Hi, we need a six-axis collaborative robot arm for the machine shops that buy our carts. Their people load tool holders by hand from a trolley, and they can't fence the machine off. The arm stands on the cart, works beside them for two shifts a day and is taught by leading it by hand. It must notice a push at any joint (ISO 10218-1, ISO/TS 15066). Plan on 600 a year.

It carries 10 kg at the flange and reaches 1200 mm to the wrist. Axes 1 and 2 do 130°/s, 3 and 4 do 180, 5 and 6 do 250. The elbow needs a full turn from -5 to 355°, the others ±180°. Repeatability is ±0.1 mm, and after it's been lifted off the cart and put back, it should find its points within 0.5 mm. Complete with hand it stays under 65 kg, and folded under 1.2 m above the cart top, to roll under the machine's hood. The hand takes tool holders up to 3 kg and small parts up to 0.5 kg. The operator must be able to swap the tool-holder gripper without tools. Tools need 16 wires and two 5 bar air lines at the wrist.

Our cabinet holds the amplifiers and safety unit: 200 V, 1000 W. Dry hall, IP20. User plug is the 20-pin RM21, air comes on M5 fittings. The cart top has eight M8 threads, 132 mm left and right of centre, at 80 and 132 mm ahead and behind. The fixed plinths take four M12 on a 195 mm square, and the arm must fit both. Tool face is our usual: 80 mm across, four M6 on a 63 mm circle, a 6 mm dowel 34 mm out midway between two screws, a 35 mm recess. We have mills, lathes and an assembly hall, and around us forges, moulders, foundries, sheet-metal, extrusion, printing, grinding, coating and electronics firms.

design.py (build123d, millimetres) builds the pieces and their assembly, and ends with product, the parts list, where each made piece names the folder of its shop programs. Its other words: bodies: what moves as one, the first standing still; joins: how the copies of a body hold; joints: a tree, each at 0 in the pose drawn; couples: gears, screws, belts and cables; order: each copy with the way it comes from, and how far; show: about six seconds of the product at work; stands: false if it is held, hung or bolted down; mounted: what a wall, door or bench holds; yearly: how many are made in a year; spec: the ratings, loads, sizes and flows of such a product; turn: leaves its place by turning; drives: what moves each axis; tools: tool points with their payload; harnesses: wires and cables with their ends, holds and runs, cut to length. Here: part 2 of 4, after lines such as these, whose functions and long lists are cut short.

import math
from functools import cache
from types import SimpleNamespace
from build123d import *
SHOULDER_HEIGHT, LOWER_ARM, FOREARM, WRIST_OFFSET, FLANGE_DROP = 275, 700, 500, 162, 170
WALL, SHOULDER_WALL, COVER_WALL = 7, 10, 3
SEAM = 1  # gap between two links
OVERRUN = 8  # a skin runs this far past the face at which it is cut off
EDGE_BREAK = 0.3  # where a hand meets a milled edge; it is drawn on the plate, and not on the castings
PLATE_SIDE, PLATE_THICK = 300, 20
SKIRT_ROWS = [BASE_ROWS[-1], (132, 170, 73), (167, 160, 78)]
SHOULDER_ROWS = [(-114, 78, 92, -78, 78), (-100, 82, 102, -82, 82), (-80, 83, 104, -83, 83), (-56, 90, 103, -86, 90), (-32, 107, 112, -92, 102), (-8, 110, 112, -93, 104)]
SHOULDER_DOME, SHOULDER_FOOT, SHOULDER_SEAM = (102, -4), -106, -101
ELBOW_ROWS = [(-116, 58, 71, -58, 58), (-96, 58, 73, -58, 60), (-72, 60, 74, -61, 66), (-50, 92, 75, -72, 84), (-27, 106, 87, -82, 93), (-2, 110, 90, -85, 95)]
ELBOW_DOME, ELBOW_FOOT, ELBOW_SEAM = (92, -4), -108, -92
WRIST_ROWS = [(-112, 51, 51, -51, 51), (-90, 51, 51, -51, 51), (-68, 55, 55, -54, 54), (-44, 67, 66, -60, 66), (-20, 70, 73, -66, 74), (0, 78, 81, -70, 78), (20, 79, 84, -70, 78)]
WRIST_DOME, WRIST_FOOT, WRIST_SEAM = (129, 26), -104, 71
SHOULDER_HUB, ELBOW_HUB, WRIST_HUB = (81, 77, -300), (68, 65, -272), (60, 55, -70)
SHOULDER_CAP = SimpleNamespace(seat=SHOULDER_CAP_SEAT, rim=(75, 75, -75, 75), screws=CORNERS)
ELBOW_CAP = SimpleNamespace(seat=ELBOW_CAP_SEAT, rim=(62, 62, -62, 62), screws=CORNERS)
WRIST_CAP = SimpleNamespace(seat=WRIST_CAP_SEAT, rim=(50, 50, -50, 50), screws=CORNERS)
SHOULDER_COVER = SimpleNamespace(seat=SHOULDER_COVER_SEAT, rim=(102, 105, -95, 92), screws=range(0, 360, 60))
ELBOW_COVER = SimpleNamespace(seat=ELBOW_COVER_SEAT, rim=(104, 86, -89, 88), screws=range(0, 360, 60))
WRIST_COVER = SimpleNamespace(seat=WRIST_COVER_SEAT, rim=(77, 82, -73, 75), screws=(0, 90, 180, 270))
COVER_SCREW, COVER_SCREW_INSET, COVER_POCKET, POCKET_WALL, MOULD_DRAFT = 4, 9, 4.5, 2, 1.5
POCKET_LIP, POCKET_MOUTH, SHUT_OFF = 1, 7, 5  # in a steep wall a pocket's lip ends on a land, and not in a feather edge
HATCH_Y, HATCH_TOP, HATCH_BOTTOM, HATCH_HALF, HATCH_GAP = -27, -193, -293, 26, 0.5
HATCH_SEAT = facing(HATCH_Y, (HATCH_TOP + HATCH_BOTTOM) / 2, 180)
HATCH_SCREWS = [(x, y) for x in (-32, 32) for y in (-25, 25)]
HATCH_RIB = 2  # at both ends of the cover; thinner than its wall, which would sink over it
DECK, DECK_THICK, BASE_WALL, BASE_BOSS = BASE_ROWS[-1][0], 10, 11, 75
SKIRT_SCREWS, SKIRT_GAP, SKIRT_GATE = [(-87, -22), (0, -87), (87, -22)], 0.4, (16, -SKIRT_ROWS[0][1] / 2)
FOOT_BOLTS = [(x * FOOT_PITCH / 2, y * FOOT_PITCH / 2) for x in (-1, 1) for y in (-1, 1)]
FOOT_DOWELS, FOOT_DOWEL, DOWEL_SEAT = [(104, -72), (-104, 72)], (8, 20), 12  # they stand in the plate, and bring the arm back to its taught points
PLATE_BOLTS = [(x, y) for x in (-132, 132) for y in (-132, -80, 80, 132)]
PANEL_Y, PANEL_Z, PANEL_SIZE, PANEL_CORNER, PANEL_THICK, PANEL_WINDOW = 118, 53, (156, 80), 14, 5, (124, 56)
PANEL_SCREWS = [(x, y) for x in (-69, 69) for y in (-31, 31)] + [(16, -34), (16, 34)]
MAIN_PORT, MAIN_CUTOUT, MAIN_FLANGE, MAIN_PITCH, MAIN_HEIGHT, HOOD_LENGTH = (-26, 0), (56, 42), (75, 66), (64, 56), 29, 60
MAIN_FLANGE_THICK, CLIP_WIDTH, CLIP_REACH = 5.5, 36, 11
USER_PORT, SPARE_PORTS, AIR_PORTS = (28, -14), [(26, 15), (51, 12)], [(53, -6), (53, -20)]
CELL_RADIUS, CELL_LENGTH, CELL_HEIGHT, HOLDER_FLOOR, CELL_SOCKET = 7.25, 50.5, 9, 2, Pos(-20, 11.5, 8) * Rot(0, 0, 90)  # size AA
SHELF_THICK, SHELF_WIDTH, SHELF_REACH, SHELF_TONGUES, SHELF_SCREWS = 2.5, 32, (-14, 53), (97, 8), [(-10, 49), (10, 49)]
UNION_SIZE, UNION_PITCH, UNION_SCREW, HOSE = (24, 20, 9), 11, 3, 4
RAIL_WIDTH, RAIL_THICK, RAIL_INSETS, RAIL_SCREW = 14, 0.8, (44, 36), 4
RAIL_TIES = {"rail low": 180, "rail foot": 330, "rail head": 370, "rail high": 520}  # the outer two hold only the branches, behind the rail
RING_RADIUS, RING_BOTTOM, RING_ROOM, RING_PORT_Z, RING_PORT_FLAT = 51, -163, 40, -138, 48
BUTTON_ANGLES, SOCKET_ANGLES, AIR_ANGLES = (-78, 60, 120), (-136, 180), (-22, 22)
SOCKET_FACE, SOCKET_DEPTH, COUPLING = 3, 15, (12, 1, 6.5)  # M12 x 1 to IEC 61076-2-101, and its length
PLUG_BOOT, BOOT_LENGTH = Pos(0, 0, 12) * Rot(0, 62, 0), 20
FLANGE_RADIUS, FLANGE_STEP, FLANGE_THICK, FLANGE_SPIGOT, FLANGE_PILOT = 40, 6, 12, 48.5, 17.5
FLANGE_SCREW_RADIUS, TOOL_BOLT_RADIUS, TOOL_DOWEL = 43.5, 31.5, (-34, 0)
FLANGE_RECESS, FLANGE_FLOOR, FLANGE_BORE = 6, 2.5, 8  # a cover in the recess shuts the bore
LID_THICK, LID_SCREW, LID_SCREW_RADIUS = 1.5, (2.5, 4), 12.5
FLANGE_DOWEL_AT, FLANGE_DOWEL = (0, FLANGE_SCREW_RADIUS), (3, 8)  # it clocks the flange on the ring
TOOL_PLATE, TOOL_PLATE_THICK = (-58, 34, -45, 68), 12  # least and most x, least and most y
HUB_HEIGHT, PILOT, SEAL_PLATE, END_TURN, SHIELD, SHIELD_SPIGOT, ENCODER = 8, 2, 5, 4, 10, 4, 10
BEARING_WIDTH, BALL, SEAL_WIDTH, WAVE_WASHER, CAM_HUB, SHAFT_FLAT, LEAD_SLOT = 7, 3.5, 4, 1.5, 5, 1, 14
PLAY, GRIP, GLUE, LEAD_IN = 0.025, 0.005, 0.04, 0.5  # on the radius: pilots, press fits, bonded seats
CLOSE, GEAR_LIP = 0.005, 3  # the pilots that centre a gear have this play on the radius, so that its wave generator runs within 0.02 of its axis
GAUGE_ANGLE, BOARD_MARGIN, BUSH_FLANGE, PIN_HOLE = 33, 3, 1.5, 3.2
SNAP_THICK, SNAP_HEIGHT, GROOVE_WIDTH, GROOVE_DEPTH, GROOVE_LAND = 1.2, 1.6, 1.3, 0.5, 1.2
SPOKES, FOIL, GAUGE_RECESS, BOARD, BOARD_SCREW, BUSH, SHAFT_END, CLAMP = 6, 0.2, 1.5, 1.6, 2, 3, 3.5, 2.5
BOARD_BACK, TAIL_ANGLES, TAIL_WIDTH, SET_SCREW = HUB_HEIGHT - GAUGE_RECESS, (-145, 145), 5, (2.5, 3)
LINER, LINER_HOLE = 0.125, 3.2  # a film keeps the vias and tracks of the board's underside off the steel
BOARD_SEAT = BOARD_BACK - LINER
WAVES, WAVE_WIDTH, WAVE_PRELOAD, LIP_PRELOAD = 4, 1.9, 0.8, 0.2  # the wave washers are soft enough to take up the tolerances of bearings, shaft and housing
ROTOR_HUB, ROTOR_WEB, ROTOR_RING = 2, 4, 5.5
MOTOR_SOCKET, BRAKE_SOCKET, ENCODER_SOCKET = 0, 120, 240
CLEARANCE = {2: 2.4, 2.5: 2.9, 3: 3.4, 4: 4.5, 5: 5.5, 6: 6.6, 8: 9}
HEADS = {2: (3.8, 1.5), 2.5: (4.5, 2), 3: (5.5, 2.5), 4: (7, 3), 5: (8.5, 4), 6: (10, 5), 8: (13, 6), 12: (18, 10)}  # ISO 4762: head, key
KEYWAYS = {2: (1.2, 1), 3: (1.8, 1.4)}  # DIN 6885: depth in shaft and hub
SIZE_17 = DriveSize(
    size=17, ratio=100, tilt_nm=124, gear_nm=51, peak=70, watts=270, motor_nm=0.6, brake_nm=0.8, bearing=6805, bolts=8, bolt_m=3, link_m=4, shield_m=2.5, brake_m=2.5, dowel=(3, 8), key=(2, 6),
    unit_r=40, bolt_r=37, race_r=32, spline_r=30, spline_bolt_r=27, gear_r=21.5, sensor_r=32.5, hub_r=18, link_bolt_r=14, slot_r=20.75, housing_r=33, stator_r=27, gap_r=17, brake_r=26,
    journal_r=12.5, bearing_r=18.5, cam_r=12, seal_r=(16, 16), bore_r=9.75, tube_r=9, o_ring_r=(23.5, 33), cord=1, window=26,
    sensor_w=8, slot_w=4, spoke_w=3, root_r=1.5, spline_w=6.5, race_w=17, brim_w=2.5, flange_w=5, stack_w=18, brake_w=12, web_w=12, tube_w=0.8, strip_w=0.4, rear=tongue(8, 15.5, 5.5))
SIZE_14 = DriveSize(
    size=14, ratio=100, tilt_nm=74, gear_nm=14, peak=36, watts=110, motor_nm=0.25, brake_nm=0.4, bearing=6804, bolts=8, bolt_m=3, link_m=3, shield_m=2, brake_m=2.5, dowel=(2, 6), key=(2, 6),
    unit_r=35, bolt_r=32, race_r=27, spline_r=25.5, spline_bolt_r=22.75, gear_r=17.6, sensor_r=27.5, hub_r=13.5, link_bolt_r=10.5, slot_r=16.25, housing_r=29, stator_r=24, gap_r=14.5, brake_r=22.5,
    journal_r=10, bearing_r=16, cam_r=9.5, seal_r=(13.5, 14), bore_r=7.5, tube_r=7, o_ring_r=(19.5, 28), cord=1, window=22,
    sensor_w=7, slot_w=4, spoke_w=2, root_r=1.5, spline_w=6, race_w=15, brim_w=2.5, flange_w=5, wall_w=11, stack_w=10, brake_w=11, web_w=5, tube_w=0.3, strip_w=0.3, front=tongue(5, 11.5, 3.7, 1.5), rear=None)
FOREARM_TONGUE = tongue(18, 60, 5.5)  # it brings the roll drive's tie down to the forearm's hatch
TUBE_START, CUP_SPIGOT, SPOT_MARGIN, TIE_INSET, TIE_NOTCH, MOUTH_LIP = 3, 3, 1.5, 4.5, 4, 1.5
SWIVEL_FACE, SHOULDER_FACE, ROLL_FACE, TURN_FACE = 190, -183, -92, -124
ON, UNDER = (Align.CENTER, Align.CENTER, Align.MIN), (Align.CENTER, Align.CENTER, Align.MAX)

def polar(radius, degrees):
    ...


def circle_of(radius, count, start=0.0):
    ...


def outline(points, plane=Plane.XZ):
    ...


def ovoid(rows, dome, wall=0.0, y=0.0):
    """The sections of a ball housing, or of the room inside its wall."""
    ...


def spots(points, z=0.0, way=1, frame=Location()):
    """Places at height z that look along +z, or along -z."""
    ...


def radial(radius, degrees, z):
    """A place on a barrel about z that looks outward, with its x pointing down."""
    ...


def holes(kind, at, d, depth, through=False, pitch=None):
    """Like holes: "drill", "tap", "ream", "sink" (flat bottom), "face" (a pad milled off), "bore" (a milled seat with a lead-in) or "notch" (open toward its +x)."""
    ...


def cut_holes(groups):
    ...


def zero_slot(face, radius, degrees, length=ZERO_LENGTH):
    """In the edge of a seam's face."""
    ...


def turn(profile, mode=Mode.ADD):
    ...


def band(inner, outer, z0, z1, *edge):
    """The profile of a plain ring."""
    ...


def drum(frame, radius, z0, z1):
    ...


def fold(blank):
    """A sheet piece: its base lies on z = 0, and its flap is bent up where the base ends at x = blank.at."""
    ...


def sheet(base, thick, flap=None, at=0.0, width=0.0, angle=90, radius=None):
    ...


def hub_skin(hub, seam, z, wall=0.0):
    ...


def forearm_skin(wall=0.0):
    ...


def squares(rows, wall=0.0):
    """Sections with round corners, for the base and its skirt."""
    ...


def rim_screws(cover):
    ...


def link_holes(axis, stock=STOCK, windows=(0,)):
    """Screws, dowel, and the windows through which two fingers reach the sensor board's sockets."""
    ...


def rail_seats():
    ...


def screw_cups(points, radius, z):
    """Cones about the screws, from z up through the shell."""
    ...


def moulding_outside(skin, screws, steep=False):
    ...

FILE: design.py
def moulding_room(inside, screws):
    with BuildPart() as room:
        add(inside)
        add(screw_cups(screws, COVER_POCKET + POCKET_WALL, -2), mode=Mode.SUBTRACT)
    return room.part


def dome_bodies(cover, skin, steep=False):
    """skin(wall) gives the body of which the cover is the part over its seat."""
    outer, inner = (cover.seat.to_local_coords(skin(wall)).split(Plane.XY.offset(z)) for wall, z in ((0, 0), (COVER_WALL, -1)))
    return moulding_outside(outer, rim_screws(cover), steep), moulding_room(inner, rim_screws(cover))


def shoulder_cap_bodies():
    return dome_bodies(SHOULDER_CAP, lambda wall: hub_skin(SHOULDER_HUB, SHOULDER_SEAM, 0, wall))


def elbow_cap_bodies():
    return dome_bodies(ELBOW_CAP, lambda wall: hub_skin(ELBOW_HUB, ELBOW_SEAM, LOWER_ARM, wall))


def wrist_cap_bodies():
    return dome_bodies(WRIST_CAP, lambda wall: hub_skin(WRIST_HUB, WRIST_SEAM, -FOREARM, wall))


def shoulder_cover_bodies():
    return dome_bodies(SHOULDER_COVER, lambda wall: Solid.make_loft([f.outer_wire() for f in ovoid(SHOULDER_ROWS, SHOULDER_DOME, wall)]))


def elbow_cover_bodies():
    return dome_bodies(ELBOW_COVER, lambda wall: Solid.make_loft([f.outer_wire() for f in ovoid(ELBOW_ROWS, ELBOW_DOME, wall)]))


def wrist_cover_bodies():
    return dome_bodies(WRIST_COVER, lambda wall: Solid.make_loft([f.outer_wire() for f in ovoid(WRIST_ROWS, WRIST_DOME, wall, WRIST_OFFSET)]), steep=True)


def forearm_cover_bodies():
    with BuildPart() as way_through:  # the end ribs clear the roll drive; the mould's halves shut on its leaning ends
        with BuildSketch(Plane.XY.offset(-1)):
            Rectangle(5 * HATCH_HALF, HATCH_TOP - HATCH_BOTTOM + 2)
        extrude(amount=HATCH_HALF, taper=SHUT_OFF)
        add(HATCH_SEAT.to_local_coords(drum(Location(), SIZE_17.housing_r, HATCH_BOTTOM - OVERRUN, HATCH_TOP + OVERRUN)), mode=Mode.INTERSECT)
    bodies = []
    for wall, rib, z in ((0, 0, 0), (COVER_WALL, HATCH_RIB, -1)):
        with BuildPart() as body:
            with BuildSketch(Plane.XY.offset(z)):
                Rectangle(5 * HATCH_HALF, HATCH_TOP - HATCH_BOTTOM - 2 * (HATCH_GAP + rib))
            extrude(amount=2 * HATCH_HALF, taper=MOULD_DRAFT / 2)
            add(HATCH_SEAT.to_local_coords(forearm_skin(wall)), mode=Mode.INTERSECT)
            if wall:
                fillet([e for e in body.edges() if e.center().Z > 0 and abs(e.center().Y) > HATCH_HALF], COVER_WALL / 2)
                add(way_through.part)
        bodies.append(body.part)
    return moulding_outside(bodies[0], HATCH_SCREWS), moulding_room(bodies[1], HATCH_SCREWS)


def skirt_bodies():
    rows = [(z - DECK, side, corner) for z, side, corner in SKIRT_ROWS]
    bodies = []
    for wall, y, lean in ((0, SKIRT_GAP / 2, 0.5), (COVER_WALL, -OVERRUN, SHUT_OFF)):  # the room runs on past the open side, where the mould's halves shut
        with BuildPart() as body:
            loft(squares(rows, wall))
            split(bisect_by=Plane.XZ.offset(y).rotated((lean, 0, 0)))
        bodies.append(body.part)
    return moulding_outside(bodies[0], SKIRT_SCREWS, steep=True), moulding_room(bodies[1], SKIRT_SCREWS)


def moulding(outside, room):
    with BuildPart() as piece:
        add(outside)
        add(room, mode=Mode.SUBTRACT)
    return piece.part


def make_shoulder_cap():
    return moulding(*shoulder_cap_bodies())


def make_elbow_cap():
    return moulding(*elbow_cap_bodies())


def make_wrist_cap():
    return moulding(*wrist_cap_bodies())


def make_shoulder_cover():
    return moulding(*shoulder_cover_bodies())


def make_elbow_cover():
    return moulding(*elbow_cover_bodies())


def make_wrist_cover():
    return moulding(*wrist_cover_bodies())


def make_forearm_cover():
    return moulding(*forearm_cover_bodies())


def make_skirt():
    return moulding(*skirt_bodies())


# ---- Drive pieces, all in the drive's own frame
def mount_bolts(s):
    return circle_of(s.bolt_r, s.bolts, 180 / s.bolts)


def keeper_bolts(s):
    return circle_of(s.bolt_r, 2, 90)


def motor_bolts(s):
    """They keep a cup drive's motor on its gear until the mounting screws are in."""
    return circle_of(s.bolt_r, 2, 60)


def race_bolts(s):
    return circle_of(s.race_bolt_r, s.bolts)


def spline_bolts(s):
    return circle_of(s.spline_bolt_r, s.bolts, 180 / s.bolts)


def link_bolts(s):
    return circle_of(s.link_bolt_r, 8, 22.5)


def shield_bolts(s):
    return circle_of((s.stator_r + s.housing_r) / 2, 4, 45)


def brake_bolts(s):
    return circle_of(s.brake_r - 3, 3, 60)


def boss_bolts(s):
    return circle_of(s.boss_bolt_r, 8)


def board_bolts(s):
    return circle_of(s.like.spline_bolt_r, 2, 90)


def o_ring_groove(s):
    """Width and depth: the cord is squeezed by a quarter."""
    return s.cord + 0.5, 0.75 * s.cord


def groove(seat, z, way=-1):
    """The groove of a snap ring, from z rearward: in a shaft, or (way 1) in a bore."""
    return SimpleNamespace(seat=seat, floor=seat + way * GROOVE_DEPTH, z0=z, z1=z + GROOVE_WIDTH)


def shaft_grooves(s):
    """Ahead of the wave generator, and ahead of the front bearing's inner ring."""
    return [groove(s.cam_r, s.z_cam_bore - GROOVE_WIDTH), groove(s.journal_r, s.z_bearing - GROOVE_WIDTH)]


def bore_groove(s):
    """Behind the front bearing's outer ring: this bearing takes the wave generator's thrust both ways."""
    return groove(s.bearing_r, s.z_collar, 1)


def cut_grooves(*grooves):
    for g in grooves:
        turn(band(*sorted((g.floor, 2 * g.seat - g.floor)), g.z0, g.z1), Mode.SUBTRACT)


def nose_radius(s):
    return min(s.bearing_r + 4, s.gear_r - 1.1)


def motor_housing_profile(s):
    """As turned from the bar. Bearing seat, stator seat and the shield's pilot are bored in one chucking."""
    nose, end = nose_radius(s), s.z_shield + SHIELD_SPIGOT
    outside = [(nose, s.z_nose, 0.3), (nose, s.z_lip), (s.flange_r, s.z_lip, 0.3), (s.flange_r, s.z_mount, 0.3), (s.housing_r - s.play, s.z_mount), (s.housing_r - s.play, end, LEAD_IN)]
    motor_room = [(s.stator_r + GLUE, end, 0.3), (s.stator_r + GLUE, s.z_stack), (s.stator_r - 1.5, s.z_stack), (s.stator_r - 1.5, s.z_wall)]
    bearing_seat = [(s.bearing_r - GRIP, s.z_wall, 0.3), (s.bearing_r - GRIP, s.z_bearing), (s.journal_r + 2.8, s.z_bearing)]
    return outside + motor_room + bearing_seat + [(s.journal_r + 2.8, s.z_nose + SEAL_WIDTH), (s.seal_r[1], s.z_nose + SEAL_WIDTH), (s.seal_r[1], s.z_nose, LEAD_IN)]


def gear_seat(s):
    """The recess in the housing's face, whose lip centres the flexspline's brim and the output bearing, or a cup's circular spline."""
    nose, pilot = nose_radius(s), s.unit_r + CLOSE
    return [(nose, s.z_lip), (pilot + LEAD_IN, s.z_lip), (pilot, s.z_lip + LEAD_IN), (pilot, s.z_housing), (nose, s.z_housing)]


def motor_screw_seats(s):
    return spots(motor_bolts(s), s.z_mount - s.keeper_m - 0.5)


def motor_housing_holes(s):
    if s.cup:
        sunk = s.keeper_m + 0.5
        keepers = [holes("sink", spots(motor_bolts(s), s.z_mount), HEADS[s.keeper_m][0] + 0.5, sunk), holes("drill", spots(motor_bolts(s), s.z_housing, -1), CLEARANCE[s.keeper_m], s.flange_w - sunk)]
    else:
        keepers = [holes("tap", spots(keeper_bolts(s), s.z_housing, -1), 2.5, s.flange_w, through=True)]
    return [
        holes("drill", spots(mount_bolts(s), s.z_housing, -1), CLEARANCE[s.bolt_m], s.flange_w),
        *keepers,
        holes("ream", spots([(s.bolt_r, 0)], s.z_housing, -1), 3, s.flange_w, through=True),
        holes("tap", spots(shield_bolts(s), s.z_shield + SHIELD_SPIGOT), s.shield_m, s.shield_screw - SHIELD + SHIELD_SPIGOT + 1.2),
    ]


def make_motor_housing(s):
    width, depth = o_ring_groove(s)
    with BuildPart() as piece:
        turn(motor_housing_profile(s))
        turn(gear_seat(s), Mode.SUBTRACT)
        turn(band(s.o_ring_r[1] - width / 2, s.o_ring_r[1] + width / 2, s.z_housing, s.z_housing + depth), Mode.SUBTRACT)
        cut_grooves(bore_groove(s))
        cut_holes(motor_housing_holes(s))
    return piece.part


def end_shield_profile(s):
    """Its spigot is a transition fit, H7/k6, which the screws draw home. The rear bearing slides in its seat under the wave washer."""
    step, floor, seat = s.z_shield + SHIELD_SPIGOT, s.z_shield + BEARING_WIDTH + WAVE_WASHER, s.bearing_r + CLOSE
    spigot = s.stator_r + GLUE + GRIP
    outside = [(spigot, s.z_shield, LEAD_IN), (spigot, step), (s.housing_r - 0.2, step, 0.3), (s.housing_r - 0.2, s.z_brake, 0.3)]
    return outside + [(s.bearing_r - 2.5, s.z_brake), (s.bearing_r - 2.5, floor), (seat, floor), (seat, s.z_shield, LEAD_IN)]


def end_shield_holes(s):
    return [
        holes("drill", spots(shield_bolts(s), s.z_brake), CLEARANCE[s.shield_m], SHIELD - SHIELD_SPIGOT),
        holes("tap", spots(brake_bolts(s), s.z_shield, -1), s.brake_m, SHIELD, through=True),
    ]


def lead_slot(s):
    """The notch through which the motor's socket stands."""
    with BuildSketch() as slot:
        with Locations((s.flat_r + 1, 0)):
            RectangleRounded(s.housing_r - s.flat_r + 6, LEAD_SLOT, 3, align=(Align.MIN, Align.CENTER))
    return slot.sketch


def make_end_shield(s):
    with BuildPart() as piece:
        turn(end_shield_profile(s))
        extrude(lead_slot(s), s.z_brake, mode=Mode.SUBTRACT)
        cut_holes(end_shield_holes(s))
    return piece.part


def shaft_seats(s):
    """The ground lengths for front seal, wave generator, both bearings, brake disc and encoder disc: radius, from, to."""
    rear, shoulder = s.z_shield + BEARING_WIDTH + 1, s.z_encoder + 0.5
    front = [(s.cam_r - PLAY, s.z_shaft, s.z_cam_bore), (s.cam_r + GRIP, s.z_cam_bore, s.z_hub), (s.journal_r + GRIP, s.z_hub, s.z_collar)]
    return front + [(s.journal_r + GRIP, s.z_shield, rear), (s.journal_r - 2 * PLAY, rear, shoulder), (s.journal_r - 0.5 - PLAY / 2, shoulder, s.z_rear - SHAFT_END)]


def rotor_shaft_profile(s, stock=0.0):
    track, cam, front, rear, brake, encoder = ([(r + stock, z0), (r + stock, z1)] for r, z0, z1 in shaft_seats(s))
    collar, seat = s.journal_r + 1.8, s.journal_r + 1 - GLUE
    nose = [(cam[0][0], s.z_shaft, LEAD_IN + stock)] if stock else [(*track[0], LEAD_IN), track[1], cam[0]]  # at each end, one turned length is ground to two sizes
    journal = [rear[0], (rear[0][0], brake[1][1])] if stock else rear + brake
    ahead = [*nose, cam[1], (*front[0], 0.2 + stock / 2), front[1], (collar, s.z_collar), (collar, s.z_stack), (seat, s.z_stack), (seat, s.z_shield, 0.3)]
    return ahead + [*journal, encoder[0], (*encoder[1], 0.3 + stock), (s.bore_r, encoder[1][1]), (s.bore_r, s.z_shaft)]


def key_place(s):
    """The floor of the shaft's keyway, looking outward."""
    return radial(s.cam_r - KEYWAYS[s.key[0]][0], 0, s.z_key)


def make_key(width, length):
    with BuildPart() as piece:
        with BuildSketch():
            SlotOverall(length, width)
        extrude(amount=width)
    return piece.part


def make_rotor_shaft(s):
    with BuildPart() as piece:
        turn(rotor_shaft_profile(s))
        cut_grooves(*shaft_grooves(s))
        add(key_place(s) * make_key(*s.key), mode=Mode.SUBTRACT)
        with Locations((0, 0, s.z_brake)), PolarLocations(s.journal_r - SHAFT_FLAT, 2):  # the brake disc slides on two flats
            Box(2, 2 * s.journal_r, s.z_rear - s.z_brake, align=(Align.MIN, Align.CENTER, Align.MIN), mode=Mode.SUBTRACT)
    return piece.part


def seal_plate_profile(s):
    floor = s.z_spline - SEAL_WIDTH
    return [(s.spline_r, s.z_plate, LEAD_IN), (s.spline_r, s.z_spline, 0.3), (s.seal_r[0], s.z_spline, LEAD_IN), (s.seal_r[0], floor), (s.cam_r + 1, floor), (s.cam_r + 1, s.z_plate)]


def seal_plate_holes(s):
    return [holes("drill", spots(spline_bolts(s), s.z_spline), CLEARANCE[s.bolt_m], SEAL_PLATE)]


def make_seal_plate(s):
    width, depth = o_ring_groove(s)
    with BuildPart() as piece:
        turn(seal_plate_profile(s))
        turn(band(s.o_ring_r[0] - width / 2, s.o_ring_r[0] + width / 2, s.z_spline - depth, s.z_spline), Mode.SUBTRACT)
        cut_holes(seal_plate_holes(s))
    return piece.part


def torque_sensor_profile(s):
    lip, relief, bore = s.z_spline + PILOT, s.z_plate - 0.5, s.tube_r - s.tube_w
    outside = [(s.hub_r - PLAY, 0, 0.3), (s.hub_r - PLAY, BOARD_BACK), (s.sensor_r, BOARD_BACK, 0.3), (s.sensor_r, lip, 0.3)]
    back = [(s.spline_r + s.play, lip, LEAD_IN), (s.spline_r + s.play, s.z_plate), (s.rim_r, s.z_plate), (s.rim_r, relief)]
    return outside + back + [(s.tube_r + GLUE, relief, LEAD_IN), (s.tube_r + GLUE, TUBE_START - 0.3), (bore, TUBE_START - 0.3), (bore, 0, LEAD_IN)]


def gauge_recess(s):
    """From and to: the board lies on the stiff rim alone, and stands clear of hub, spokes and gauges."""
    return s.hub_r + 0.3, s.rim_r


def recess_section(s, inset=0.0):
    """The corners of the gauges' recess are round, for the spokes bend most where they leave the hub"""
    inner, outer = gauge_recess(s)
    with BuildSketch(Plane.XZ, mode=Mode.PRIVATE) as section:
        Polygon(*band(inner + inset, outer - inset, 0, HUB_HEIGHT - inset), align=None)
        fillet(section.vertices().group_by(Axis.Y)[-1], s.root_r - inset)
    return section.sketch

def torque_sensor_holes(s):
    return [
        holes("sink", spots(spline_bolts(s), BOARD_BACK, -1), HEADS[s.bolt_m][0] + 0.5, s.z_spline_head - BOARD_BACK),
        holes("drill", spots(spline_bolts(s), s.z_spline_head, -1), CLEARANCE[s.bolt_m], s.z_plate - s.z_spline_head),
        holes("tap", spots(link_bolts(s), 0, -1), s.link_m, s.z_plate - 0.5, through=True),
        holes("tap", spots(board_bolts(s), BOARD_BACK, -1), BOARD_SCREW, 4.2),
        holes("ream", spots([(0, s.link_bolt_r)], 0, -1), s.dowel[0], s.dowel[1] / 2),
    ]


def sensor_slots(s):
    """Start and end angle of each window's centre line; the spokes stand between them."""
    half = math.degrees(math.asin((s.spoke_w + s.slot_w) / 2 / s.slot_r))
    return [(360 * k / SPOKES + half, 360 * (k + 1) / SPOKES - half) for k in range(SPOKES)]


def make_torque_sensor(s):
    with BuildPart() as piece:
        turn(torque_sensor_profile(s))
        revolve(recess_section(s), Axis.Z, mode=Mode.SUBTRACT)
        with BuildSketch(Plane.XY.offset(BOARD_BACK)):
            for start, end in sensor_slots(s):
                SlotArc(Edge.make_circle(s.slot_r, start_angle=start, end_angle=end), s.slot_w)
        extrude(amount=s.z_plate - BOARD_BACK, mode=Mode.SUBTRACT)
        cut_holes(torque_sensor_holes(s))
    return piece.part


def make_guide_tube(s):
    with BuildPart() as piece:
        turn(band(s.tube_r - s.tube_w, s.tube_r, TUBE_START, s.z_rear - BUSH / 2))
    return piece.part


def tube_bush_profile(s):
    """It centres the guide tube's free end in the encoder's bore, and covers its edge. Its flange is shut in between the encoder's recess and the rear clamp."""
    outer, lip, front, floor = s.journal_r + 3 - 2 * PLAY, s.tube_r - s.tube_w, s.z_rear - BUSH, s.z_rear - 1
    flange = [(outer, s.z_rear - BUSH_FLANGE), (outer + BUSH_FLANGE, s.z_rear - BUSH_FLANGE), (outer + BUSH_FLANGE, s.z_rear, 0.3)]
    return [(outer, front, 0.3), *flange, (lip, s.z_rear, LEAD_IN), (lip, floor), (s.tube_r + 4 * PLAY, floor), (s.tube_r + 4 * PLAY, front, 0.3)]


def make_tube_bush(s):
    with BuildPart() as piece:
        turn(tube_bush_profile(s))
    return piece.part


def make_sensor_board(s):
    with BuildPart() as piece:
        turn(band(s.hub_r + 1, s.sensor_r, 0, BOARD))
        cut_holes([holes("drill", spots(board_bolts(s), BOARD), BOARD_SCREW + 0.2, BOARD)])
    return piece.part


def make_board_liner(s):
    with BuildPart() as piece:
        turn(band(s.hub_r + 1, s.sensor_r, 0, LINER))
        cut_holes([holes("drill", spots(board_bolts(s), LINER), LINER_HOLE, LINER)])
    return piece.part


def make_gauge_foil(s):
    """Its gauges are folded down on both flanks of each spoke and lie at half its depth, where tilt and thrust bend nothing; a tail for each bridge goes round the board's edge.
    They sit on the root's round, GAUGE_ANGLE from the waist toward the hub, where the strain peaks: 110 to 240 microstrain at the rated torque."""
    inner, edge, face, waist = s.hub_r + 0.4, BOARD_BACK + FOIL / 2, BOARD_SEAT - BOARD, (HUB_HEIGHT + s.z_plate) / 2
    with BuildPart() as piece:
        revolve(recess_section(s), Axis.Z)
        revolve(recess_section(s, FOIL), Axis.Z, mode=Mode.SUBTRACT)
        turn(band(s.hub_r, s.sensor_r, 0, edge), Mode.SUBTRACT)
        with BuildSketch(Plane.XY.offset(HUB_HEIGHT)):
            for start, end in sensor_slots(s):
                for degrees, side in ((start, -1), (end, 1)):
                    root = Pos(*polar(s.slot_r, degrees)) * Rot(0, 0, side * (90 + GAUGE_ANGLE) + 360 / SPOKES * round(degrees * SPOKES / 360))
                    with BuildSketch(mode=Mode.PRIVATE) as tab:
                        Circle(s.slot_w / 2)
                        Circle(s.slot_w / 2 - FOIL, mode=Mode.SUBTRACT)
                        Rectangle(s.slot_w, 0.4 * s.slot_w, align=(Align.MIN, Align.CENTER), mode=Mode.INTERSECT)
                    add(root * tab.sketch)
        extrude(amount=waist + 1.5 - HUB_HEIGHT)
        tail = [(inner, edge), (inner, face - FOIL), (inner + 3, face - FOIL), (inner + 3, face), (inner + FOIL, face), (inner + FOIL, edge)]
        arc = math.degrees(TAIL_WIDTH / inner)
        for degrees in TAIL_ANGLES:
            revolve(outline(tail).rotate(Axis.Z, degrees - arc / 2), Axis.Z, arc)
    return piece.part


def trefoil(s, z, bore, margin=0.0):
    """The outline of brake, encoder and rear clamp: three lobes for the screws, three flats for the sockets."""
    with BuildSketch(Plane.XY.offset(z)) as plan:
        Circle(s.brake_r + margin)
        with PolarLocations(s.flat_r, 3):
            Rectangle(s.brake_r, 2 * s.brake_r, align=(Align.MIN, Align.CENTER), mode=Mode.SUBTRACT)
        Circle(bore, mode=Mode.SUBTRACT)
    return plan.sketch


def flat_blank(plate, bolts, d, thick=CLAMP):
    with BuildSketch() as base:
        add(plate)
        with Locations(*bolts):
            Circle(CLEARANCE[d] / 2, mode=Mode.SUBTRACT)
    return sheet(base.sketch, thick)


def notch_for_ties(places, width, turned=0):
    """A waist at each of these places on a tongue: the tie lies in it and can't creep either way."""
    depth = min(1.5, width / 5)
    with Locations(*[Pos(*p) * Rot(0, 0, turned) for p in places]), GridLocations(0, width, 1, 2):
        RectangleRounded(TIE_NOTCH, 2 * depth, depth / 3, mode=Mode.SUBTRACT)


def clamp_blank(s, plate, bolts, d, upright):
    """An open ring round the harness with a tongue bent up beside it, to which the harness is tied."""
    width, root = upright.width, -upright.offset - 2 * upright.thick
    with BuildSketch() as base:
        add(plate)
        with Locations((root - LEAD_IN, 0)):
            Rectangle(2 * s.brake_r, width + 2, align=(Align.MIN, Align.CENTER), mode=Mode.SUBTRACT)
        with Locations((root, 0)):
            Rectangle(max(s.tube_r + root + 1, LEAD_IN), width, align=(Align.MAX, Align.CENTER))
        with Locations(*bolts):
            Circle(CLEARANCE[d] / 2, mode=Mode.SUBTRACT)
    with BuildSketch() as flap:
        Rectangle(upright.height - 2 * upright.thick, width, align=(Align.MIN, Align.CENTER))
        fillet(flap.vertices().group_by(Axis.X)[-1], 1)
        notch_for_ties([(upright.height - 2 * upright.thick - TIE_INSET, 0)], width)
    return sheet(base.sketch, upright.thick, flap.sketch, root, width)


def rear_clamp_blank(s, upright=None):
    plate, upright = trefoil(s, 0, s.tube_r + 0.5, 1), upright or s.rear
    return clamp_blank(s, plate, brake_bolts(s), s.brake_m, upright) if upright else flat_blank(plate, brake_bolts(s), s.brake_m)


def front_clamp_blank(s):
    """It spreads the load of the link's screws; only the last drive has a tie on it."""
    with BuildSketch() as washer:
        Circle(s.hub_r + 1)
        Circle(s.tube_r, mode=Mode.SUBTRACT)
        if s.front:
            Polygon((0, 0), polar(2 * s.hub_r, -45), polar(2 * s.hub_r, 45), align=None, mode=Mode.SUBTRACT)
    return clamp_blank(s, washer.sketch, link_bolts(s)[1:-1], s.link_m, s.front) if s.front else flat_blank(washer.sketch, link_bolts(s), s.link_m)


def make_rear_clamp(s):
    return fold(rear_clamp_blank(s))


def make_forearm_stay():
    return fold(rear_clamp_blank(SIZE_17, FOREARM_TONGUE))


def make_front_clamp(s):
    return fold(front_clamp_blank(s))


def make_mouth_bush(s):
    """The harness turns on its rounded edge where it leaves the front clamp."""
    flange, bore = s.link_bolt_r - HEADS[s.link_m][0] / 2 - 0.2, s.tube_r - s.tube_w
    with BuildPart() as piece:
        turn([(bore, MOUTH_LIP), (flange, MOUTH_LIP), (flange, 0), (s.tube_r, 0), (s.tube_r, -2 * CLAMP, 0.3), (bore, -2 * CLAMP)])
        fillet(piece.faces().sort_by(Axis.Z)[-1].inner_wires()[0].edges(), MOUTH_LIP)
    return piece.part


def unit_holes(s, z, depth):
    """Through the rim of a gear unit: mounting screws, keeper screws, and the pin that clocks it."""
    return [holes("drill", spots(points, z, -1), d, depth) for points, d in ((mount_bolts(s), CLEARANCE[s.bolt_m]), (keeper_bolts(s), CLEARANCE[2.5]), ([(s.bolt_r, 0)], PIN_HOLE))]


def make_flexspline(s):
    inner, rim, z = s.gear_r - 0.6, s.race_r - 1.5, s.z_brim + 1
    with BuildPart() as piece:
        turn([(inner, s.z_spline + 0.5), (s.gear_r, s.z_spline + 0.5), (s.gear_r, z), (rim, z), (rim, s.z_brim), (s.unit_r, s.z_brim), (s.unit_r, s.z_housing, 0.3), (rim, s.z_housing), (rim, z + 0.6), (inner, z + 0.6)])
        cut_holes(unit_holes(s, s.z_brim, s.brim_w))
    return piece.part


def make_circular_spline(s):
    with BuildPart() as piece:
        turn(band(s.gear_r + 0.1, s.spline_r, s.z_spline, s.z_race, 0.2))
        cut_holes([holes("drill", spots(spline_bolts(s), s.z_race), CLEARANCE[s.bolt_m], s.spline_w)])
    return piece.part


def make_wave_generator(s):
    """It is keyed and lightly pressed on the shaft, between a shoulder and a snap ring. In a cup it is dished round the motor's nose."""
    rim, hub, recess, nose = s.gear_r - 0.7, s.cam_r + 5, s.cam_r + SNAP_HEIGHT + 0.1, s.bearing_r + 7
    front = s.z_housing - 18 if s.cup else s.z_cam
    hat = [(rim, front, 0.3), (rim, s.z_race, 0.3), (hub, s.z_race), (hub, s.z_hub)]
    dish = [(hub, s.z_cam), (hub, front), (rim, front, 0.3), (rim, s.z_housing - 1, 0.3), (nose, s.z_housing - 1), (nose, s.z_hub)]
    with BuildPart() as piece:
        turn([(s.cam_r, s.z_cam_bore), (recess, s.z_cam_bore), (recess, s.z_cam), *(dish if s.cup else hat), (s.cam_r, s.z_hub, 0.15)])
        turn(band(0.86 * rim, 0.95 * rim, front, front + 1), Mode.SUBTRACT)  # the gap between the rings of its thin bearing
        Box(s.cam_r + KEYWAYS[s.key[0]][1], s.key[0], s.z_hub, align=(Align.MIN, Align.CENTER, Align.MIN), mode=Mode.SUBTRACT)
    return piece.part


def make_cup_flexspline(s):
    inner, end = s.gear_r - 0.6, s.z_housing - 0.5
    with BuildPart() as piece:
        turn([(s.boss_bore_r, s.z_boss), (s.boss_r, s.z_boss, 0.3), (s.boss_r, s.z_cup - 0.6), (s.gear_r, s.z_cup - 0.6), (s.gear_r, end), (inner, end), (inner, s.z_cup), (s.boss_bore_r, s.z_cup)])
        cut_holes([holes("drill", spots(boss_bolts(s), s.z_cup), CLEARANCE[s.boss_screw[0]], s.boss_w)])
    return piece.part


def make_cup_spline(s):
    patterns = (mount_bolts(s), CLEARANCE[s.bolt_m]), (motor_bolts(s), CLEARANCE[s.keeper_m]), ([(s.bolt_r, 0)], PIN_HOLE)
    with BuildPart() as piece:
        turn(band(s.gear_r + 0.1, s.unit_r, s.z_case, s.z_housing, 0.3))
        turn(band(s.gear_r + 0.4, s.spline_r, s.z_case - s.pilot_w, s.z_case))
        cut_holes([holes("drill", spots(points, s.z_housing), d, s.spline_w) for points, d in patterns])
    return piece.part


def gear_housing_profile(s):
    """It centres the output bearing on the circular spline."""
    outer, race, spline, bore, floor = s.flange_r, s.unit_r + CLOSE, s.spline_r + CLOSE, s.gear_r + 2, s.z_case - s.pilot_w - 0.2
    return [(outer, s.z_brim - GEAR_LIP, 0.3), (outer, s.z_case, 0.3), (spline, s.z_case, LEAD_IN), (spline, floor), (bore, floor), (bore, s.z_brim), (race, s.z_brim), (race, s.z_brim - GEAR_LIP, LEAD_IN)]


def gear_housing_holes(s):
    return [
        holes("drill", spots(mount_bolts(s), s.z_case), CLEARANCE[s.bolt_m], s.z_case - s.z_brim),
        holes("tap", spots(keeper_bolts(s), s.z_brim, -1), s.keeper_m, 7),
        holes("tap", spots(motor_bolts(s), s.z_case), s.keeper_m, 7),
    ]


def make_gear_housing(s):
    with BuildPart() as piece:
        turn(gear_housing_profile(s))
        cut_holes(gear_housing_holes(s))
    return piece.part


def output_flange_profile(s):
    """Its hub is centred in the output bearing's bore and centres the cup's boss, both from one chucking; its rim centres the torque sensor."""
    outer, hub, boss, bore = s.spline_r - PLAY, s.race_bore_r - CLOSE, s.boss_r + CLOSE, s.tube_r + 1
    return [(outer, s.z_plate, LEAD_IN), (outer, s.z_race, LEAD_IN), (hub, s.z_race), (hub, s.z_boss + PILOT, LEAD_IN), (boss, s.z_boss + PILOT, LEAD_IN), (boss, s.z_boss), (bore, s.z_boss), (bore, s.z_plate, LEAD_IN)]


def output_flange_holes(s):
    d, length = s.boss_screw
    head, race_head = s.z_cup + 1.25 * d - length, s.z_plate + s.bolt_m + 0.3
    return [
        holes("tap", spots(spline_bolts(s), s.z_plate, -1), s.bolt_m, s.output_w, through=True),
        holes("sink", spots(race_bolts(s), s.z_plate, -1), HEADS[s.bolt_m][0] + 0.5, race_head - s.z_plate),
        holes("sink", spots(boss_bolts(s), s.z_plate, -1), HEADS[d][0] + 1, head - s.z_plate),
        holes("drill", spots(race_bolts(s), race_head, -1), CLEARANCE[s.bolt_m], s.z_race - race_head),
        holes("drill", spots(boss_bolts(s), head, -1), CLEARANCE[d], s.z_boss - head),
    ]


def make_output_flange(s):
    with BuildPart() as piece:
        turn(output_flange_profile(s))
        cut_holes(output_flange_holes(s))
    return piece.part


def cup_ring_profile(s):
    """It clamps the cup's boss from inside, with blind threads that keep the grease in, and holds the front seal."""
    spigot, bore, end = s.boss_bore_r - PLAY, s.tube_r + 0.5, s.z_seal + SEAL_WIDTH
    outside = [(spigot, s.z_cup - CUP_SPIGOT, 0.3), (spigot, s.z_cup), (s.boss_r, s.z_cup, LEAD_IN), (s.boss_r, end, 0.3)]
    return outside + [(s.seal_r[0], end, LEAD_IN), (s.seal_r[0], s.z_seal), (s.cam_r + 1, s.z_seal), (s.cam_r + 1, s.z_seal - 1), (bore, s.z_seal - 1), (bore, s.z_cup - CUP_SPIGOT, 0.3)]


def cup_ring_holes(s):
    return [holes("tap", spots(boss_bolts(s), s.z_cup, -1), s.boss_screw[0], 1.5 * s.boss_screw[0])]


def make_cup_ring(s):
    with BuildPart() as piece:
        turn(cup_ring_profile(s))
        cut_holes(cup_ring_holes(s))
    return piece.part


def roller_track(s, radius):
    middle, ridge = s.z_race + s.race_w / 2, s.bolt_m / 2 + 0.5
    return [(radius, middle - ridge), (radius + ridge, middle), (radius, middle + ridge)]


def inner_race_holes(s):
    if s.cup:
        return [holes("tap", spots(race_bolts(s), s.z_race, -1), s.bolt_m, s.race_screw - 3)]
    return [holes("tap", spots(spline_bolts(s), s.z_race, -1), s.bolt_m, s.z_spline_head + s.spline_screw - s.z_race + 1.5)]


def make_inner_race(s):
    """A ground collar on its face centres the circular spline."""
    collar = [(s.spline_r + CLOSE, s.z_race), (s.spline_r + CLOSE, s.z_race - PILOT, 0.3), (s.race_r - PLAY, s.z_race - PILOT)]
    with BuildPart() as piece:
        turn([(s.gear_r + 1, s.z_race), *collar, *roller_track(s, s.race_r - PLAY), (s.race_r - PLAY, s.z_brim - 1), (s.gear_r + 1, s.z_brim - 1)])
        cut_holes(inner_race_holes(s))
    return piece.part


def make_outer_race(s):
    with BuildPart() as piece:
        turn([(s.unit_r, s.z_race, 0.2), (s.race_r + PLAY, s.z_race), *roller_track(s, s.race_r + PLAY), (s.race_r + PLAY, s.z_brim), (s.unit_r, s.z_brim, 0.2)])
        cut_holes([*unit_holes(s, s.z_race, s.race_w), holes("sink", spots(keeper_bolts(s), s.z_race, -1), 4.8, s.z_keeper_head - s.z_race)])
    return piece.part


def make_cup_inner_race(s):
    outer, back = s.race_r - PLAY, s.z_brim - 1
    with BuildPart() as piece:
        turn([(s.race_bore_r, s.z_race, LEAD_IN), (outer, s.z_race), *roller_track(s, outer), (outer, back), (s.race_bore_r, back)])
        cut_holes(inner_race_holes(s))
    return piece.part


def make_cup_outer_race(s):
    """It has the circular spline's bolt circle, so that one set of screws mounts the finished drive. Its face stands back from the output flange."""
    inner, face = s.race_r + PLAY, s.z_race + 1
    with BuildPart() as piece:
        turn([(s.unit_r, face, 0.3), (inner, face), *roller_track(s, inner), (inner, s.z_brim), (s.unit_r, s.z_brim, 0.3)])
        for points, d in ((mount_bolts(s), s.bolt_m), (keeper_bolts(s), s.keeper_m)):
            cut_holes([holes("sink", spots(points, face, -1), HEADS[d][0] + 0.5, s.z_mount_head - face), holes("drill", spots(points, face, -1), CLEARANCE[d], s.race_w)])
    return piece.part


def make_bearing_inner(s):
    with BuildPart() as piece:
        turn(band(s.journal_r, s.journal_r + 1.9, 0, BEARING_WIDTH, 0.3))
        with Locations((0, 0, BEARING_WIDTH / 2)):
            Torus((s.journal_r + s.bearing_r) / 2, BALL / 2 + PLAY, mode=Mode.SUBTRACT)
    return piece.part


def make_bearing_outer(s):
    shield, ring = s.journal_r + 1.95, s.bearing_r - 2.3
    with BuildPart() as piece:
        turn(band(ring, s.bearing_r, 0, BEARING_WIDTH, 0.3))
        turn(band(shield, ring, 0.5, BEARING_WIDTH - 0.5))
        with Locations((0, 0, BEARING_WIDTH / 2)):
            Torus((s.journal_r + s.bearing_r) / 2, BALL / 2)
    return piece.part


def lip_seal(shaft, seat):
    with BuildPart() as piece:
        turn([(shaft + 0.8, 0), (seat, 0, 0.3), (seat, SEAL_WIDTH), (seat - 1.2, SEAL_WIDTH), (seat - 1.2, 1.2), (shaft + 1.5, 1.2), (shaft + 0.8, 3.4), (shaft - LIP_PRELOAD, 3.2), (shaft - LIP_PRELOAD, 2.6)])
    return piece.part


def make_front_seal(s):
    return lip_seal(s.cam_r, s.seal_r[0])


def make_rear_seal(s):
    return lip_seal(s.journal_r, s.seal_r[1])


def make_o_ring(s, which):
    with BuildPart() as piece:
        Torus(s.o_ring_r[which], s.cord / 2)
    return piece.part


def socket_places(s):
    """The mouths of the motor's, the brake's and the encoder's socket."""
    places = ((MOTOR_SOCKET, 6, s.z_encoder - 4), (BRAKE_SOCKET, 3.8, s.z_encoder + 2), (ENCODER_SOCKET, 3, s.z_rear))
    return [Rot(0, 0, degrees) * Pos(s.flat_r + out, 0, z) for degrees, out, z in places]


def add_socket(place, plug, depth):
    with Locations(place):
        Box(plug[0] + 1.8, plug[1] + 1.8, depth + 1.5, align=UNDER)
        Box(plug[0] + 0.2, plug[1] + 0.2, depth + 0.2, align=UNDER, mode=Mode.SUBTRACT)


def make_stator(s):
    coil, socket = s.stator_r - s.gap_r - 4, socket_places(s)[0]
    with BuildPart() as piece:
        turn(band(s.gap_r + 0.25, s.stator_r, s.z_stack, s.z_stack + s.stack_w, 0.3))
        with BuildSketch(Plane.XY.offset(s.z_stack - END_TURN)):
            with PolarLocations(s.gap_r + 1.2 + coil / 2, s.coils):
                Rectangle(coil, 6 * s.gap_r / s.coils)
        extrude(amount=s.stack_w + 2 * END_TURN)
        with Locations((s.flat_r + 3.7, 0, s.z_stack + s.stack_w)):
            Box(4, 6, socket.position.Z - s.z_stack - s.stack_w - 7, align=ON)
        add_socket(socket, (6.9, 6.9), 6)
    return piece.part


def make_rotor(s):
    """A large one is dished on both sides, between its hub and the ring that carries the magnets."""
    hub, ring, dish = s.journal_r + 1 + ROTOR_HUB, s.gap_r - ROTOR_RING, (s.stack_w - ROTOR_WEB) / 2
    with BuildPart() as piece:
        turn(band(s.journal_r + 1, s.gap_r - 0.25, s.z_stack, s.z_stack + s.stack_w, 0.3))
        if ring > hub:
            for z in (s.z_stack, s.z_stack + s.stack_w - dish):
                turn(band(hub, ring, z, z + dish), Mode.SUBTRACT)
        with BuildSketch(Plane.XY.offset(s.z_stack)):
            with PolarLocations(s.gap_r, s.coils - 2):
                Rectangle(4, 1)  # gaps between the magnets
        extrude(amount=s.stack_w, mode=Mode.SUBTRACT)
    return piece.part


def make_brake(s):
    bore = s.journal_r + 3
    with BuildPart() as piece:
        extrude(trefoil(s, s.z_brake, bore), 1.5)  # end plate
        extrude(trefoil(s, s.z_brake + 3.3, bore), 1.5)  # armature, drawn released
        extrude(trefoil(s, s.z_brake + 5, bore), s.brake_w - 5)  # magnet body with coil and springs
        with Locations(*spots(brake_bolts(s), s.z_brake)):
            Cylinder(2.4, s.brake_w, align=ON)
        with Locations(Rot(0, 0, BRAKE_SOCKET) * Pos(s.flat_r, 0, s.z_encoder - 2.5)):
            Box(2, 5, 3)
        add_socket(socket_places(s)[1], (4.5, 5.8), 4.5)
        cut_holes([holes("drill", spots(brake_bolts(s), s.z_encoder), CLEARANCE[s.brake_m], s.brake_w)])
    return piece.part


def make_brake_disc(s):
    """It floats on the shaft's flats, so that the springs clamp it on both faces."""
    with BuildPart() as piece:
        turn(band(0, s.journal_r + 2.5, s.z_brake + 0.5, s.z_brake + 8))
        turn(band(0, min(s.flat_r - 1, s.brake_r - 6), s.z_brake + 1.65, s.z_brake + 3.15))
        with BuildSketch():
            Circle(s.journal_r)
            Rectangle(2 * (s.journal_r - SHAFT_FLAT + PLAY), 2 * s.journal_r, mode=Mode.INTERSECT)
        extrude(amount=s.z_rear, mode=Mode.SUBTRACT)
    return piece.part


def set_screw_place(s):
    """Its tip bears on one of the shaft's flats."""
    return radial(s.journal_r - SHAFT_FLAT + SET_SCREW[1], 0, s.z_encoder + 4.75)


def make_encoder(s):
    with BuildPart() as piece:
        extrude(trefoil(s, s.z_encoder, s.journal_r + 3), ENCODER)
        turn(band(0, s.flat_r - 2, s.z_encoder + 1, s.z_encoder + 3), Mode.SUBTRACT)
        turn(band(0, s.journal_r + 3.2 + BUSH_FLANGE, s.z_rear - BUSH_FLANGE, s.z_rear), Mode.SUBTRACT)
        add_socket(socket_places(s)[2], (4.2, 10), 3)
        cut_holes([holes("drill", spots(brake_bolts(s), s.z_rear), CLEARANCE[s.brake_m], ENCODER), holes("drill", [set_screw_place(s) * Pos(0, 0, s.flat_r)], 3, s.flat_r)])
    return piece.part


def encoder_disc_holes(s):
    return [holes("tap", [set_screw_place(s) * Pos(0, 0, 0.5)], SET_SCREW[0], SET_SCREW[1] + 0.5, through=True)]


def make_encoder_disc(s):
    """Its hub stands against the shaft's last shoulder."""
    with BuildPart() as piece:
        turn(band(s.journal_r - 0.5, s.journal_r + 2.5, s.z_encoder + 0.5, s.z_rear - SHAFT_END))
        turn(band(s.journal_r, s.flat_r - 2.5, s.z_encoder + 1.5, s.z_encoder + 2.5))
        cut_holes(encoder_disc_holes(s))
    return piece.part


# ---- What carries the harness between the drives
RAIL_LENGTH, RAIL_POST = LOWER_ARM - sum(RAIL_INSETS), round(rail_seats()[1].position.Y - rail_seats()[0].position.Y)


def rail_blank():
    with BuildSketch() as strip:
        with Locations((0, RAIL_LENGTH / 2)):
            SlotCenterToCenter(RAIL_LENGTH, RAIL_WIDTH, 90)
        notch_for_ties([(0, z - RAIL_INSETS[0]) for z in RAIL_TIES.values()], RAIL_WIDTH, 90)
    return flat_blank(strip.sketch, [(0, 0), (0, RAIL_LENGTH)], RAIL_SCREW, RAIL_THICK)


def make_cable_rail():
    return fold(rail_blank())


def rail_post_holes():
    return [holes("tap", spots([(0, 0)], RAIL_POST), RAIL_SCREW, 9)]


def make_rail_post():
    with BuildPart() as piece:
        add(port_part(RAIL_SCREW, 7, 7, RAIL_POST, hexagon=True))
        cut_holes(rail_post_holes())
    return piece.part


def shelf_blank():
    """The plugs lie across it, and each length of harness is tied to one of its tongues."""
    with BuildSketch() as plan:
        with Locations((0, sum(SHELF_REACH) / 2)):
            Rectangle(SHELF_WIDTH, SHELF_REACH[1] - SHELF_REACH[0])
        Rectangle(*SHELF_TONGUES)
        fillet(plan.vertices().filter_by(lambda v: abs(v.X) <= SHELF_WIDTH / 2), 3)
        fillet(plan.vertices().filter_by(lambda v: abs(v.X) > SHELF_WIDTH), 1)
        notch_for_ties([(side * (SHELF_TONGUES[0] / 2 - TIE_INSET), 0) for side in (-1, 1)], SHELF_TONGUES[1])
    return flat_blank(plan.sketch, SHELF_SCREWS, COVER_SCREW, SHELF_THICK)


def plug_shelf_holes():
    return [holes("tap", spots([(0, 0)], SHELF_THICK), UNION_SCREW, SHELF_THICK, through=True)]


def make_plug_shelf():
    with BuildPart() as piece:
        add(fold(shelf_blank()))
        cut_holes(plug_shelf_holes())
    return piece.part


def make_hose_union():
    length, _, height = UNION_SIZE
    with BuildPart() as piece:
        Box(*UNION_SIZE, align=ON)
        fillet(piece.edges().filter_by(Axis.X), 3)
        with Locations((0, 0, height / 2)), GridLocations(0, UNION_PITCH, 1, 2):
            Cylinder(1.25, length, rotation=(0, 90, 0), mode=Mode.SUBTRACT)
        cut_holes([holes("drill", spots([(0, 0)], height), CLEARANCE[UNION_SCREW], height)])
    return piece.part


# ---- Teach ring and tool flange
FLANGE_TOP, LID_SEAT, TOOL_FACE = FLANGE_THICK - FLANGE_DROP, FLANGE_RECESS - FLANGE_DROP, -FLANGE_DROP - TOOL_PLATE_THICK
LID_SCREWS = circle_of(LID_SCREW_RADIUS, 3)


def ring_ports(angles, frame=Location()):
    return [frame * radial(RING_PORT_FLAT, degrees, RING_PORT_Z) for degrees in angles]


def teach_ring_profile():
    s, top, web = SIZE_14, WRIST_FOOT - SEAM, TURN_FACE - SIZE_14.web_w
    upper = [(RING_RADIUS - WALL, top, LEAD_IN), (RING_RADIUS - WALL, TURN_FACE + PILOT), (s.hub_r, TURN_FACE + PILOT, LEAD_IN), (s.hub_r, TURN_FACE), (s.tube_r, TURN_FACE)]
    lower = [(s.tube_r, web), (RING_ROOM, web), (RING_ROOM, FLANGE_TOP), (FLANGE_SPIGOT, FLANGE_TOP), (FLANGE_SPIGOT, RING_BOTTOM, 0.3)]
    return [(RING_RADIUS, RING_BOTTOM, 1.2), (RING_RADIUS, top, LEAD_IN), *upper, *lower]


def teach_ring_holes():
    ports = []
    for angles, face, d in ((BUTTON_ANGLES, 22, 12), (SOCKET_ANGLES, 22, 16), (AIR_ANGLES, 16, 8)):
        ports.append(holes("sink", [radial(RING_RADIUS, degrees, RING_PORT_Z) for degrees in angles], face, RING_RADIUS - RING_PORT_FLAT))
        ports.append(holes("tap", ring_ports(angles), d, RING_PORT_FLAT - RING_ROOM + 1.5, through=True, pitch=1))
    flange = [holes("tap", spots(circle_of(FLANGE_SCREW_RADIUS, 8, 22.5), FLANGE_TOP, -1), 3, 8.5), holes("ream", spots([FLANGE_DOWEL_AT], FLANGE_TOP, -1), FLANGE_DOWEL[0], FLANGE_DOWEL[1] / 2)]
    return [*link_holes("turn", 0, (0, 180)), zero_slot(Plane.XY.offset(WRIST_FOOT - SEAM), RING_RADIUS, 90), *flange, *ports]


def make_teach_ring():
    with BuildPart() as piece:
        turn(teach_ring_profile())
        cut_holes(teach_ring_holes())
    return piece.part


def tool_flange_profile():
    face, step, dish = -FLANGE_DROP, FLANGE_STEP - FLANGE_DROP, TOOL_BOLT_RADIUS - 6
    outside = [(FLANGE_RADIUS, face, LEAD_IN), (FLANGE_RADIUS, step), (FLANGE_SPIGOT - PLAY, step, LEAD_IN), (FLANGE_SPIGOT - PLAY, FLANGE_TOP, LEAD_IN)]
    floor = [(dish, LID_SEAT + FLANGE_FLOOR), (FLANGE_BORE, LID_SEAT + FLANGE_FLOOR, LEAD_IN), (FLANGE_BORE, LID_SEAT), (FLANGE_PILOT, LID_SEAT)]
    return outside + [(dish, FLANGE_TOP, 1), *floor, (FLANGE_PILOT, face, LEAD_IN)]


def tool_flange_holes():
    screws, step = circle_of(FLANGE_SCREW_RADIUS, 8, 22.5), FLANGE_STEP - FLANGE_DROP
    return [
        holes("tap", spots(circle_of(TOOL_BOLT_RADIUS, 4, 45), -FLANGE_DROP, -1), 6, 8),
        holes("drill", spots(circle_of(TOOL_BOLT_RADIUS, 4, 45), -FLANGE_DROP, -1), 5, FLANGE_THICK),
        holes("ream", spots([TOOL_DOWEL], -FLANGE_DROP, -1), 6, 6),
        holes("ream", spots([FLANGE_DOWEL_AT], step, -1), FLANGE_DOWEL[0], FLANGE_TOP - step, through=True),
        holes("tap", spots(LID_SCREWS, LID_SEAT, -1), LID_SCREW[0], FLANGE_FLOOR, through=True),
        holes("sink", spots(screws, step, -1), 6, 3),
        holes("drill", spots(screws, step + 3, -1), CLEARANCE[3], FLANGE_TOP - step - 3),
    ]


def make_tool_flange():
    with BuildPart() as piece:
        turn(tool_flange_profile())
        cut_holes(tool_flange_holes())
    return piece.part


def flange_cover_blank():
    return flat_blank(Circle(FLANGE_PILOT - 0.5), LID_SCREWS, LID_SCREW[0], LID_THICK)


def make_flange_cover():
    return fold(flange_cover_blank())


def port_part(d, shank, head, height, hexagon=False):
    """A fitting that is screwed into a wall: its head stands on z = 0."""
    with BuildPart() as piece:
        Cylinder(d / 2, shank, align=UNDER)
        with BuildSketch():
            RegularPolygon(head / 2, 6, major_radius=False) if hexagon else Circle(head / 2)
        extrude(amount=height)
        chamfer(piece.faces().sort_by(Axis.Z)[-1].edges(), 0.5)
    return piece.part


def make_teach_button():
    return port_part(12, 10, 21, 3)


def wrist_socket_holes():
    d, pitch, length = COUPLING
    return [holes("tap", spots([(0, 0)], SOCKET_FACE), d, length + 0.5, through=True, pitch=pitch)]


def make_wrist_socket():
    """Its back is a header that passes the tapped hole, so that the harness is plugged in and not soldered."""
    with BuildPart() as piece:
        add(port_part(16, 9, 18, SOCKET_FACE, hexagon=True))
        cut_holes(wrist_socket_holes())
        turn(band(0, 4, SOCKET_FACE - COUPLING[2] - 0.5, SOCKET_FACE - 0.5))  # contact carrier
        add_socket(spots([(0, 0)], -SOCKET_DEPTH, -1)[0], (5, 9.8), 4.5)
    return piece.part


def coupling_nut(height):
    """The male half of an M12 connection; z = 0 is the socket's face."""
    d, _, length = COUPLING
    turn([(4.1, -length), (d / 2, -length, 0.4), (d / 2, 0), (7.25, 0), (7.25, height, 0.8), (0, height), (0, 0), (4.1, 0)])


def make_wrist_plug():
    with BuildPart() as piece:
        coupling_nut(6)
        turn([(0, 6), (6, 6), (6, 18, 2), (0, 18)])
        with Locations(PLUG_BOOT):
            Cone(4.5, 4, BOOT_LENGTH, align=ON)
    return piece.part


def make_air_outlet():
    with BuildPart() as piece:
        add(port_part(8, 9, 11, 6, hexagon=True))
        turn([(0, -17), (3.2, -17), (3.2, 6), (4, 6), (4, 16), (5, 16), (5, 20, 0.5), (0, 20)])
        turn(band(0, 2, -15.5, 20), Mode.SUBTRACT)
        with Locations(radial(0, 0, -13)):  # the hose from the arm enters at the side
            Cylinder(1.25, 4, align=ON, mode=Mode.SUBTRACT)
    return piece.part


# ---- Mounting plate, connector panel and what it carries
def mounting_plate_holes():
    return [
        holes("tap", spots(FOOT_BOLTS, PLATE_THICK), 12, PLATE_THICK, through=True),
        holes("sink", spots(PLATE_BOLTS, PLATE_THICK), 14, 9),
        holes("drill", spots(PLATE_BOLTS, PLATE_THICK - 9), CLEARANCE[8], PLATE_THICK - 9),
        holes("ream", spots(FOOT_DOWELS, PLATE_THICK), FOOT_DOWEL[0], DOWEL_SEAT),
    ]


def mounting_plate_plan():
    with BuildSketch() as plan:
        RectangleRounded(PLATE_SIDE, PLATE_SIDE, 2)
    return plan.sketch

def make_mounting_plate():
    with BuildPart() as piece:
        extrude(mounting_plate_plan(), PLATE_THICK)
        cut_holes(mounting_plate_holes())
        face = piece.faces().sort_by(Axis.Z)[-1]
        counterbores = [wire.edge() for wire in face.inner_wires().sort_by(SortBy.LENGTH)[-len(PLATE_BOLTS):]]
        chamfer([*face.outer_wire().edges(), *counterbores], EDGE_BREAK)
    return piece.part


def main_screws(centre=MAIN_PORT):
    return [(centre[0] + x * MAIN_PITCH[0] / 2, centre[1] + y * MAIN_PITCH[1] / 2) for x in (-1, 1) for y in (-1, 1)]


def panel_blank():
    with BuildSketch() as plan:
        RectangleRounded(*PANEL_SIZE, PANEL_CORNER)
        with Locations(MAIN_PORT):
            RectangleRounded(*MAIN_CUTOUT, 3, mode=Mode.SUBTRACT)
        with Locations(*PANEL_SCREWS):
            Circle(CLEARANCE[4] / 2, mode=Mode.SUBTRACT)
    return sheet(plan.sketch, PANEL_THICK)


def panel_holes():
    ports = ((main_screws(), 4, None), ([USER_PORT], 20, 1), (SPARE_PORTS, 16, 1), (AIR_PORTS, 8, 1))
    return [holes("tap", spots(points, PANEL_THICK), d, PANEL_THICK, through=True, pitch=pitch) for points, d, pitch in ports]


def make_connector_panel():
    with BuildPart() as piece:
        add(fold(panel_blank()))
        cut_holes(panel_holes())
    return piece.part


def make_main_socket():
    long, wide = MAIN_CUTOUT
    with BuildPart() as piece:
        with BuildSketch():
            RectangleRounded(*MAIN_FLANGE, 5)
        extrude(amount=MAIN_FLANGE_THICK)
        with BuildSketch():
            RectangleRounded(long + 10, wide + 4, 6)
        extrude(amount=MAIN_HEIGHT)
        with BuildSketch():
            RectangleRounded(long - 1, wide - 1, 3)
        extrude(amount=-14)
        with Locations((0, 0, MAIN_HEIGHT - CLIP_REACH)):
            Box(CLIP_WIDTH, wide + 14, 4, align=ON)  # lugs for the locking clips
        with Locations((0, 0, MAIN_HEIGHT)):
            Box(long, wide - 6, 12, align=UNDER, mode=Mode.SUBTRACT)
        cut_holes([holes("drill", spots(main_screws((0, 0)), MAIN_FLANGE_THICK), CLEARANCE[4], MAIN_FLANGE_THICK)])
    return piece.part


def make_main_plug():
    long, wide = MAIN_CUTOUT
    with BuildPart() as piece:
        with BuildSketch():
            RectangleRounded(MAIN_FLANGE[0], MAIN_FLANGE[1] - 4, 10)
        extrude(amount=HOOD_LENGTH - 14, taper=5)
        fillet(piece.faces().sort_by(Axis.Z)[-1].edges(), 5)
        Box(long, wide - 6, 12, align=UNDER)
        with Locations(*spots([(0, way * (wide / 2 + 8)) for way in (-1, 1)], CLIP_REACH)):
            Box(CLIP_WIDTH + 1, 8, 3, align=ON, mode=Mode.SUBTRACT)
        with BuildSketch():
            RegularPolygon(17, 6)  # gland
        extrude(amount=HOOD_LENGTH)
    return piece.part


def make_locking_clip():
    """It spans the joint between socket and hood, which lies at z = 0."""
    tip, back = MAIN_CUTOUT[1] / 2 + 4.5, MAIN_FLANGE[1] / 2 - 2
    half = [(back, CLIP_REACH), (tip, CLIP_REACH), (tip, CLIP_REACH + 1.5), (back + 1.5, CLIP_REACH + 1.5)]
    with BuildPart() as piece:
        extrude(outline(half + [(y, -z) for y, z in reversed(half)], Plane.YZ), CLIP_WIDTH / 2, both=True)
    return piece.part


def make_user_socket():
    with BuildPart() as piece:
        add(port_part(20, 14, 28, 3))
        turn(band(9, 12, 3, 14, 0.5))
    return piece.part


def make_port_cap():
    return port_part(16, 8, 20, 9)


def make_air_inlet():
    with BuildPart() as piece:
        add(port_part(8, 14, 10, 7, hexagon=True))
        turn([(0, -14), (2, -14), (2, 1), (2.5, 1), (2.5, 7), (0, 7)], Mode.SUBTRACT)  # M5 x 0.8 port
    return piece.part


def make_encoder_cell():
    with BuildPart() as piece:
        with Locations((0, 0, CELL_HEIGHT)):
            Cylinder(CELL_RADIUS, CELL_LENGTH, rotation=(0, 90, 0))
    return piece.part
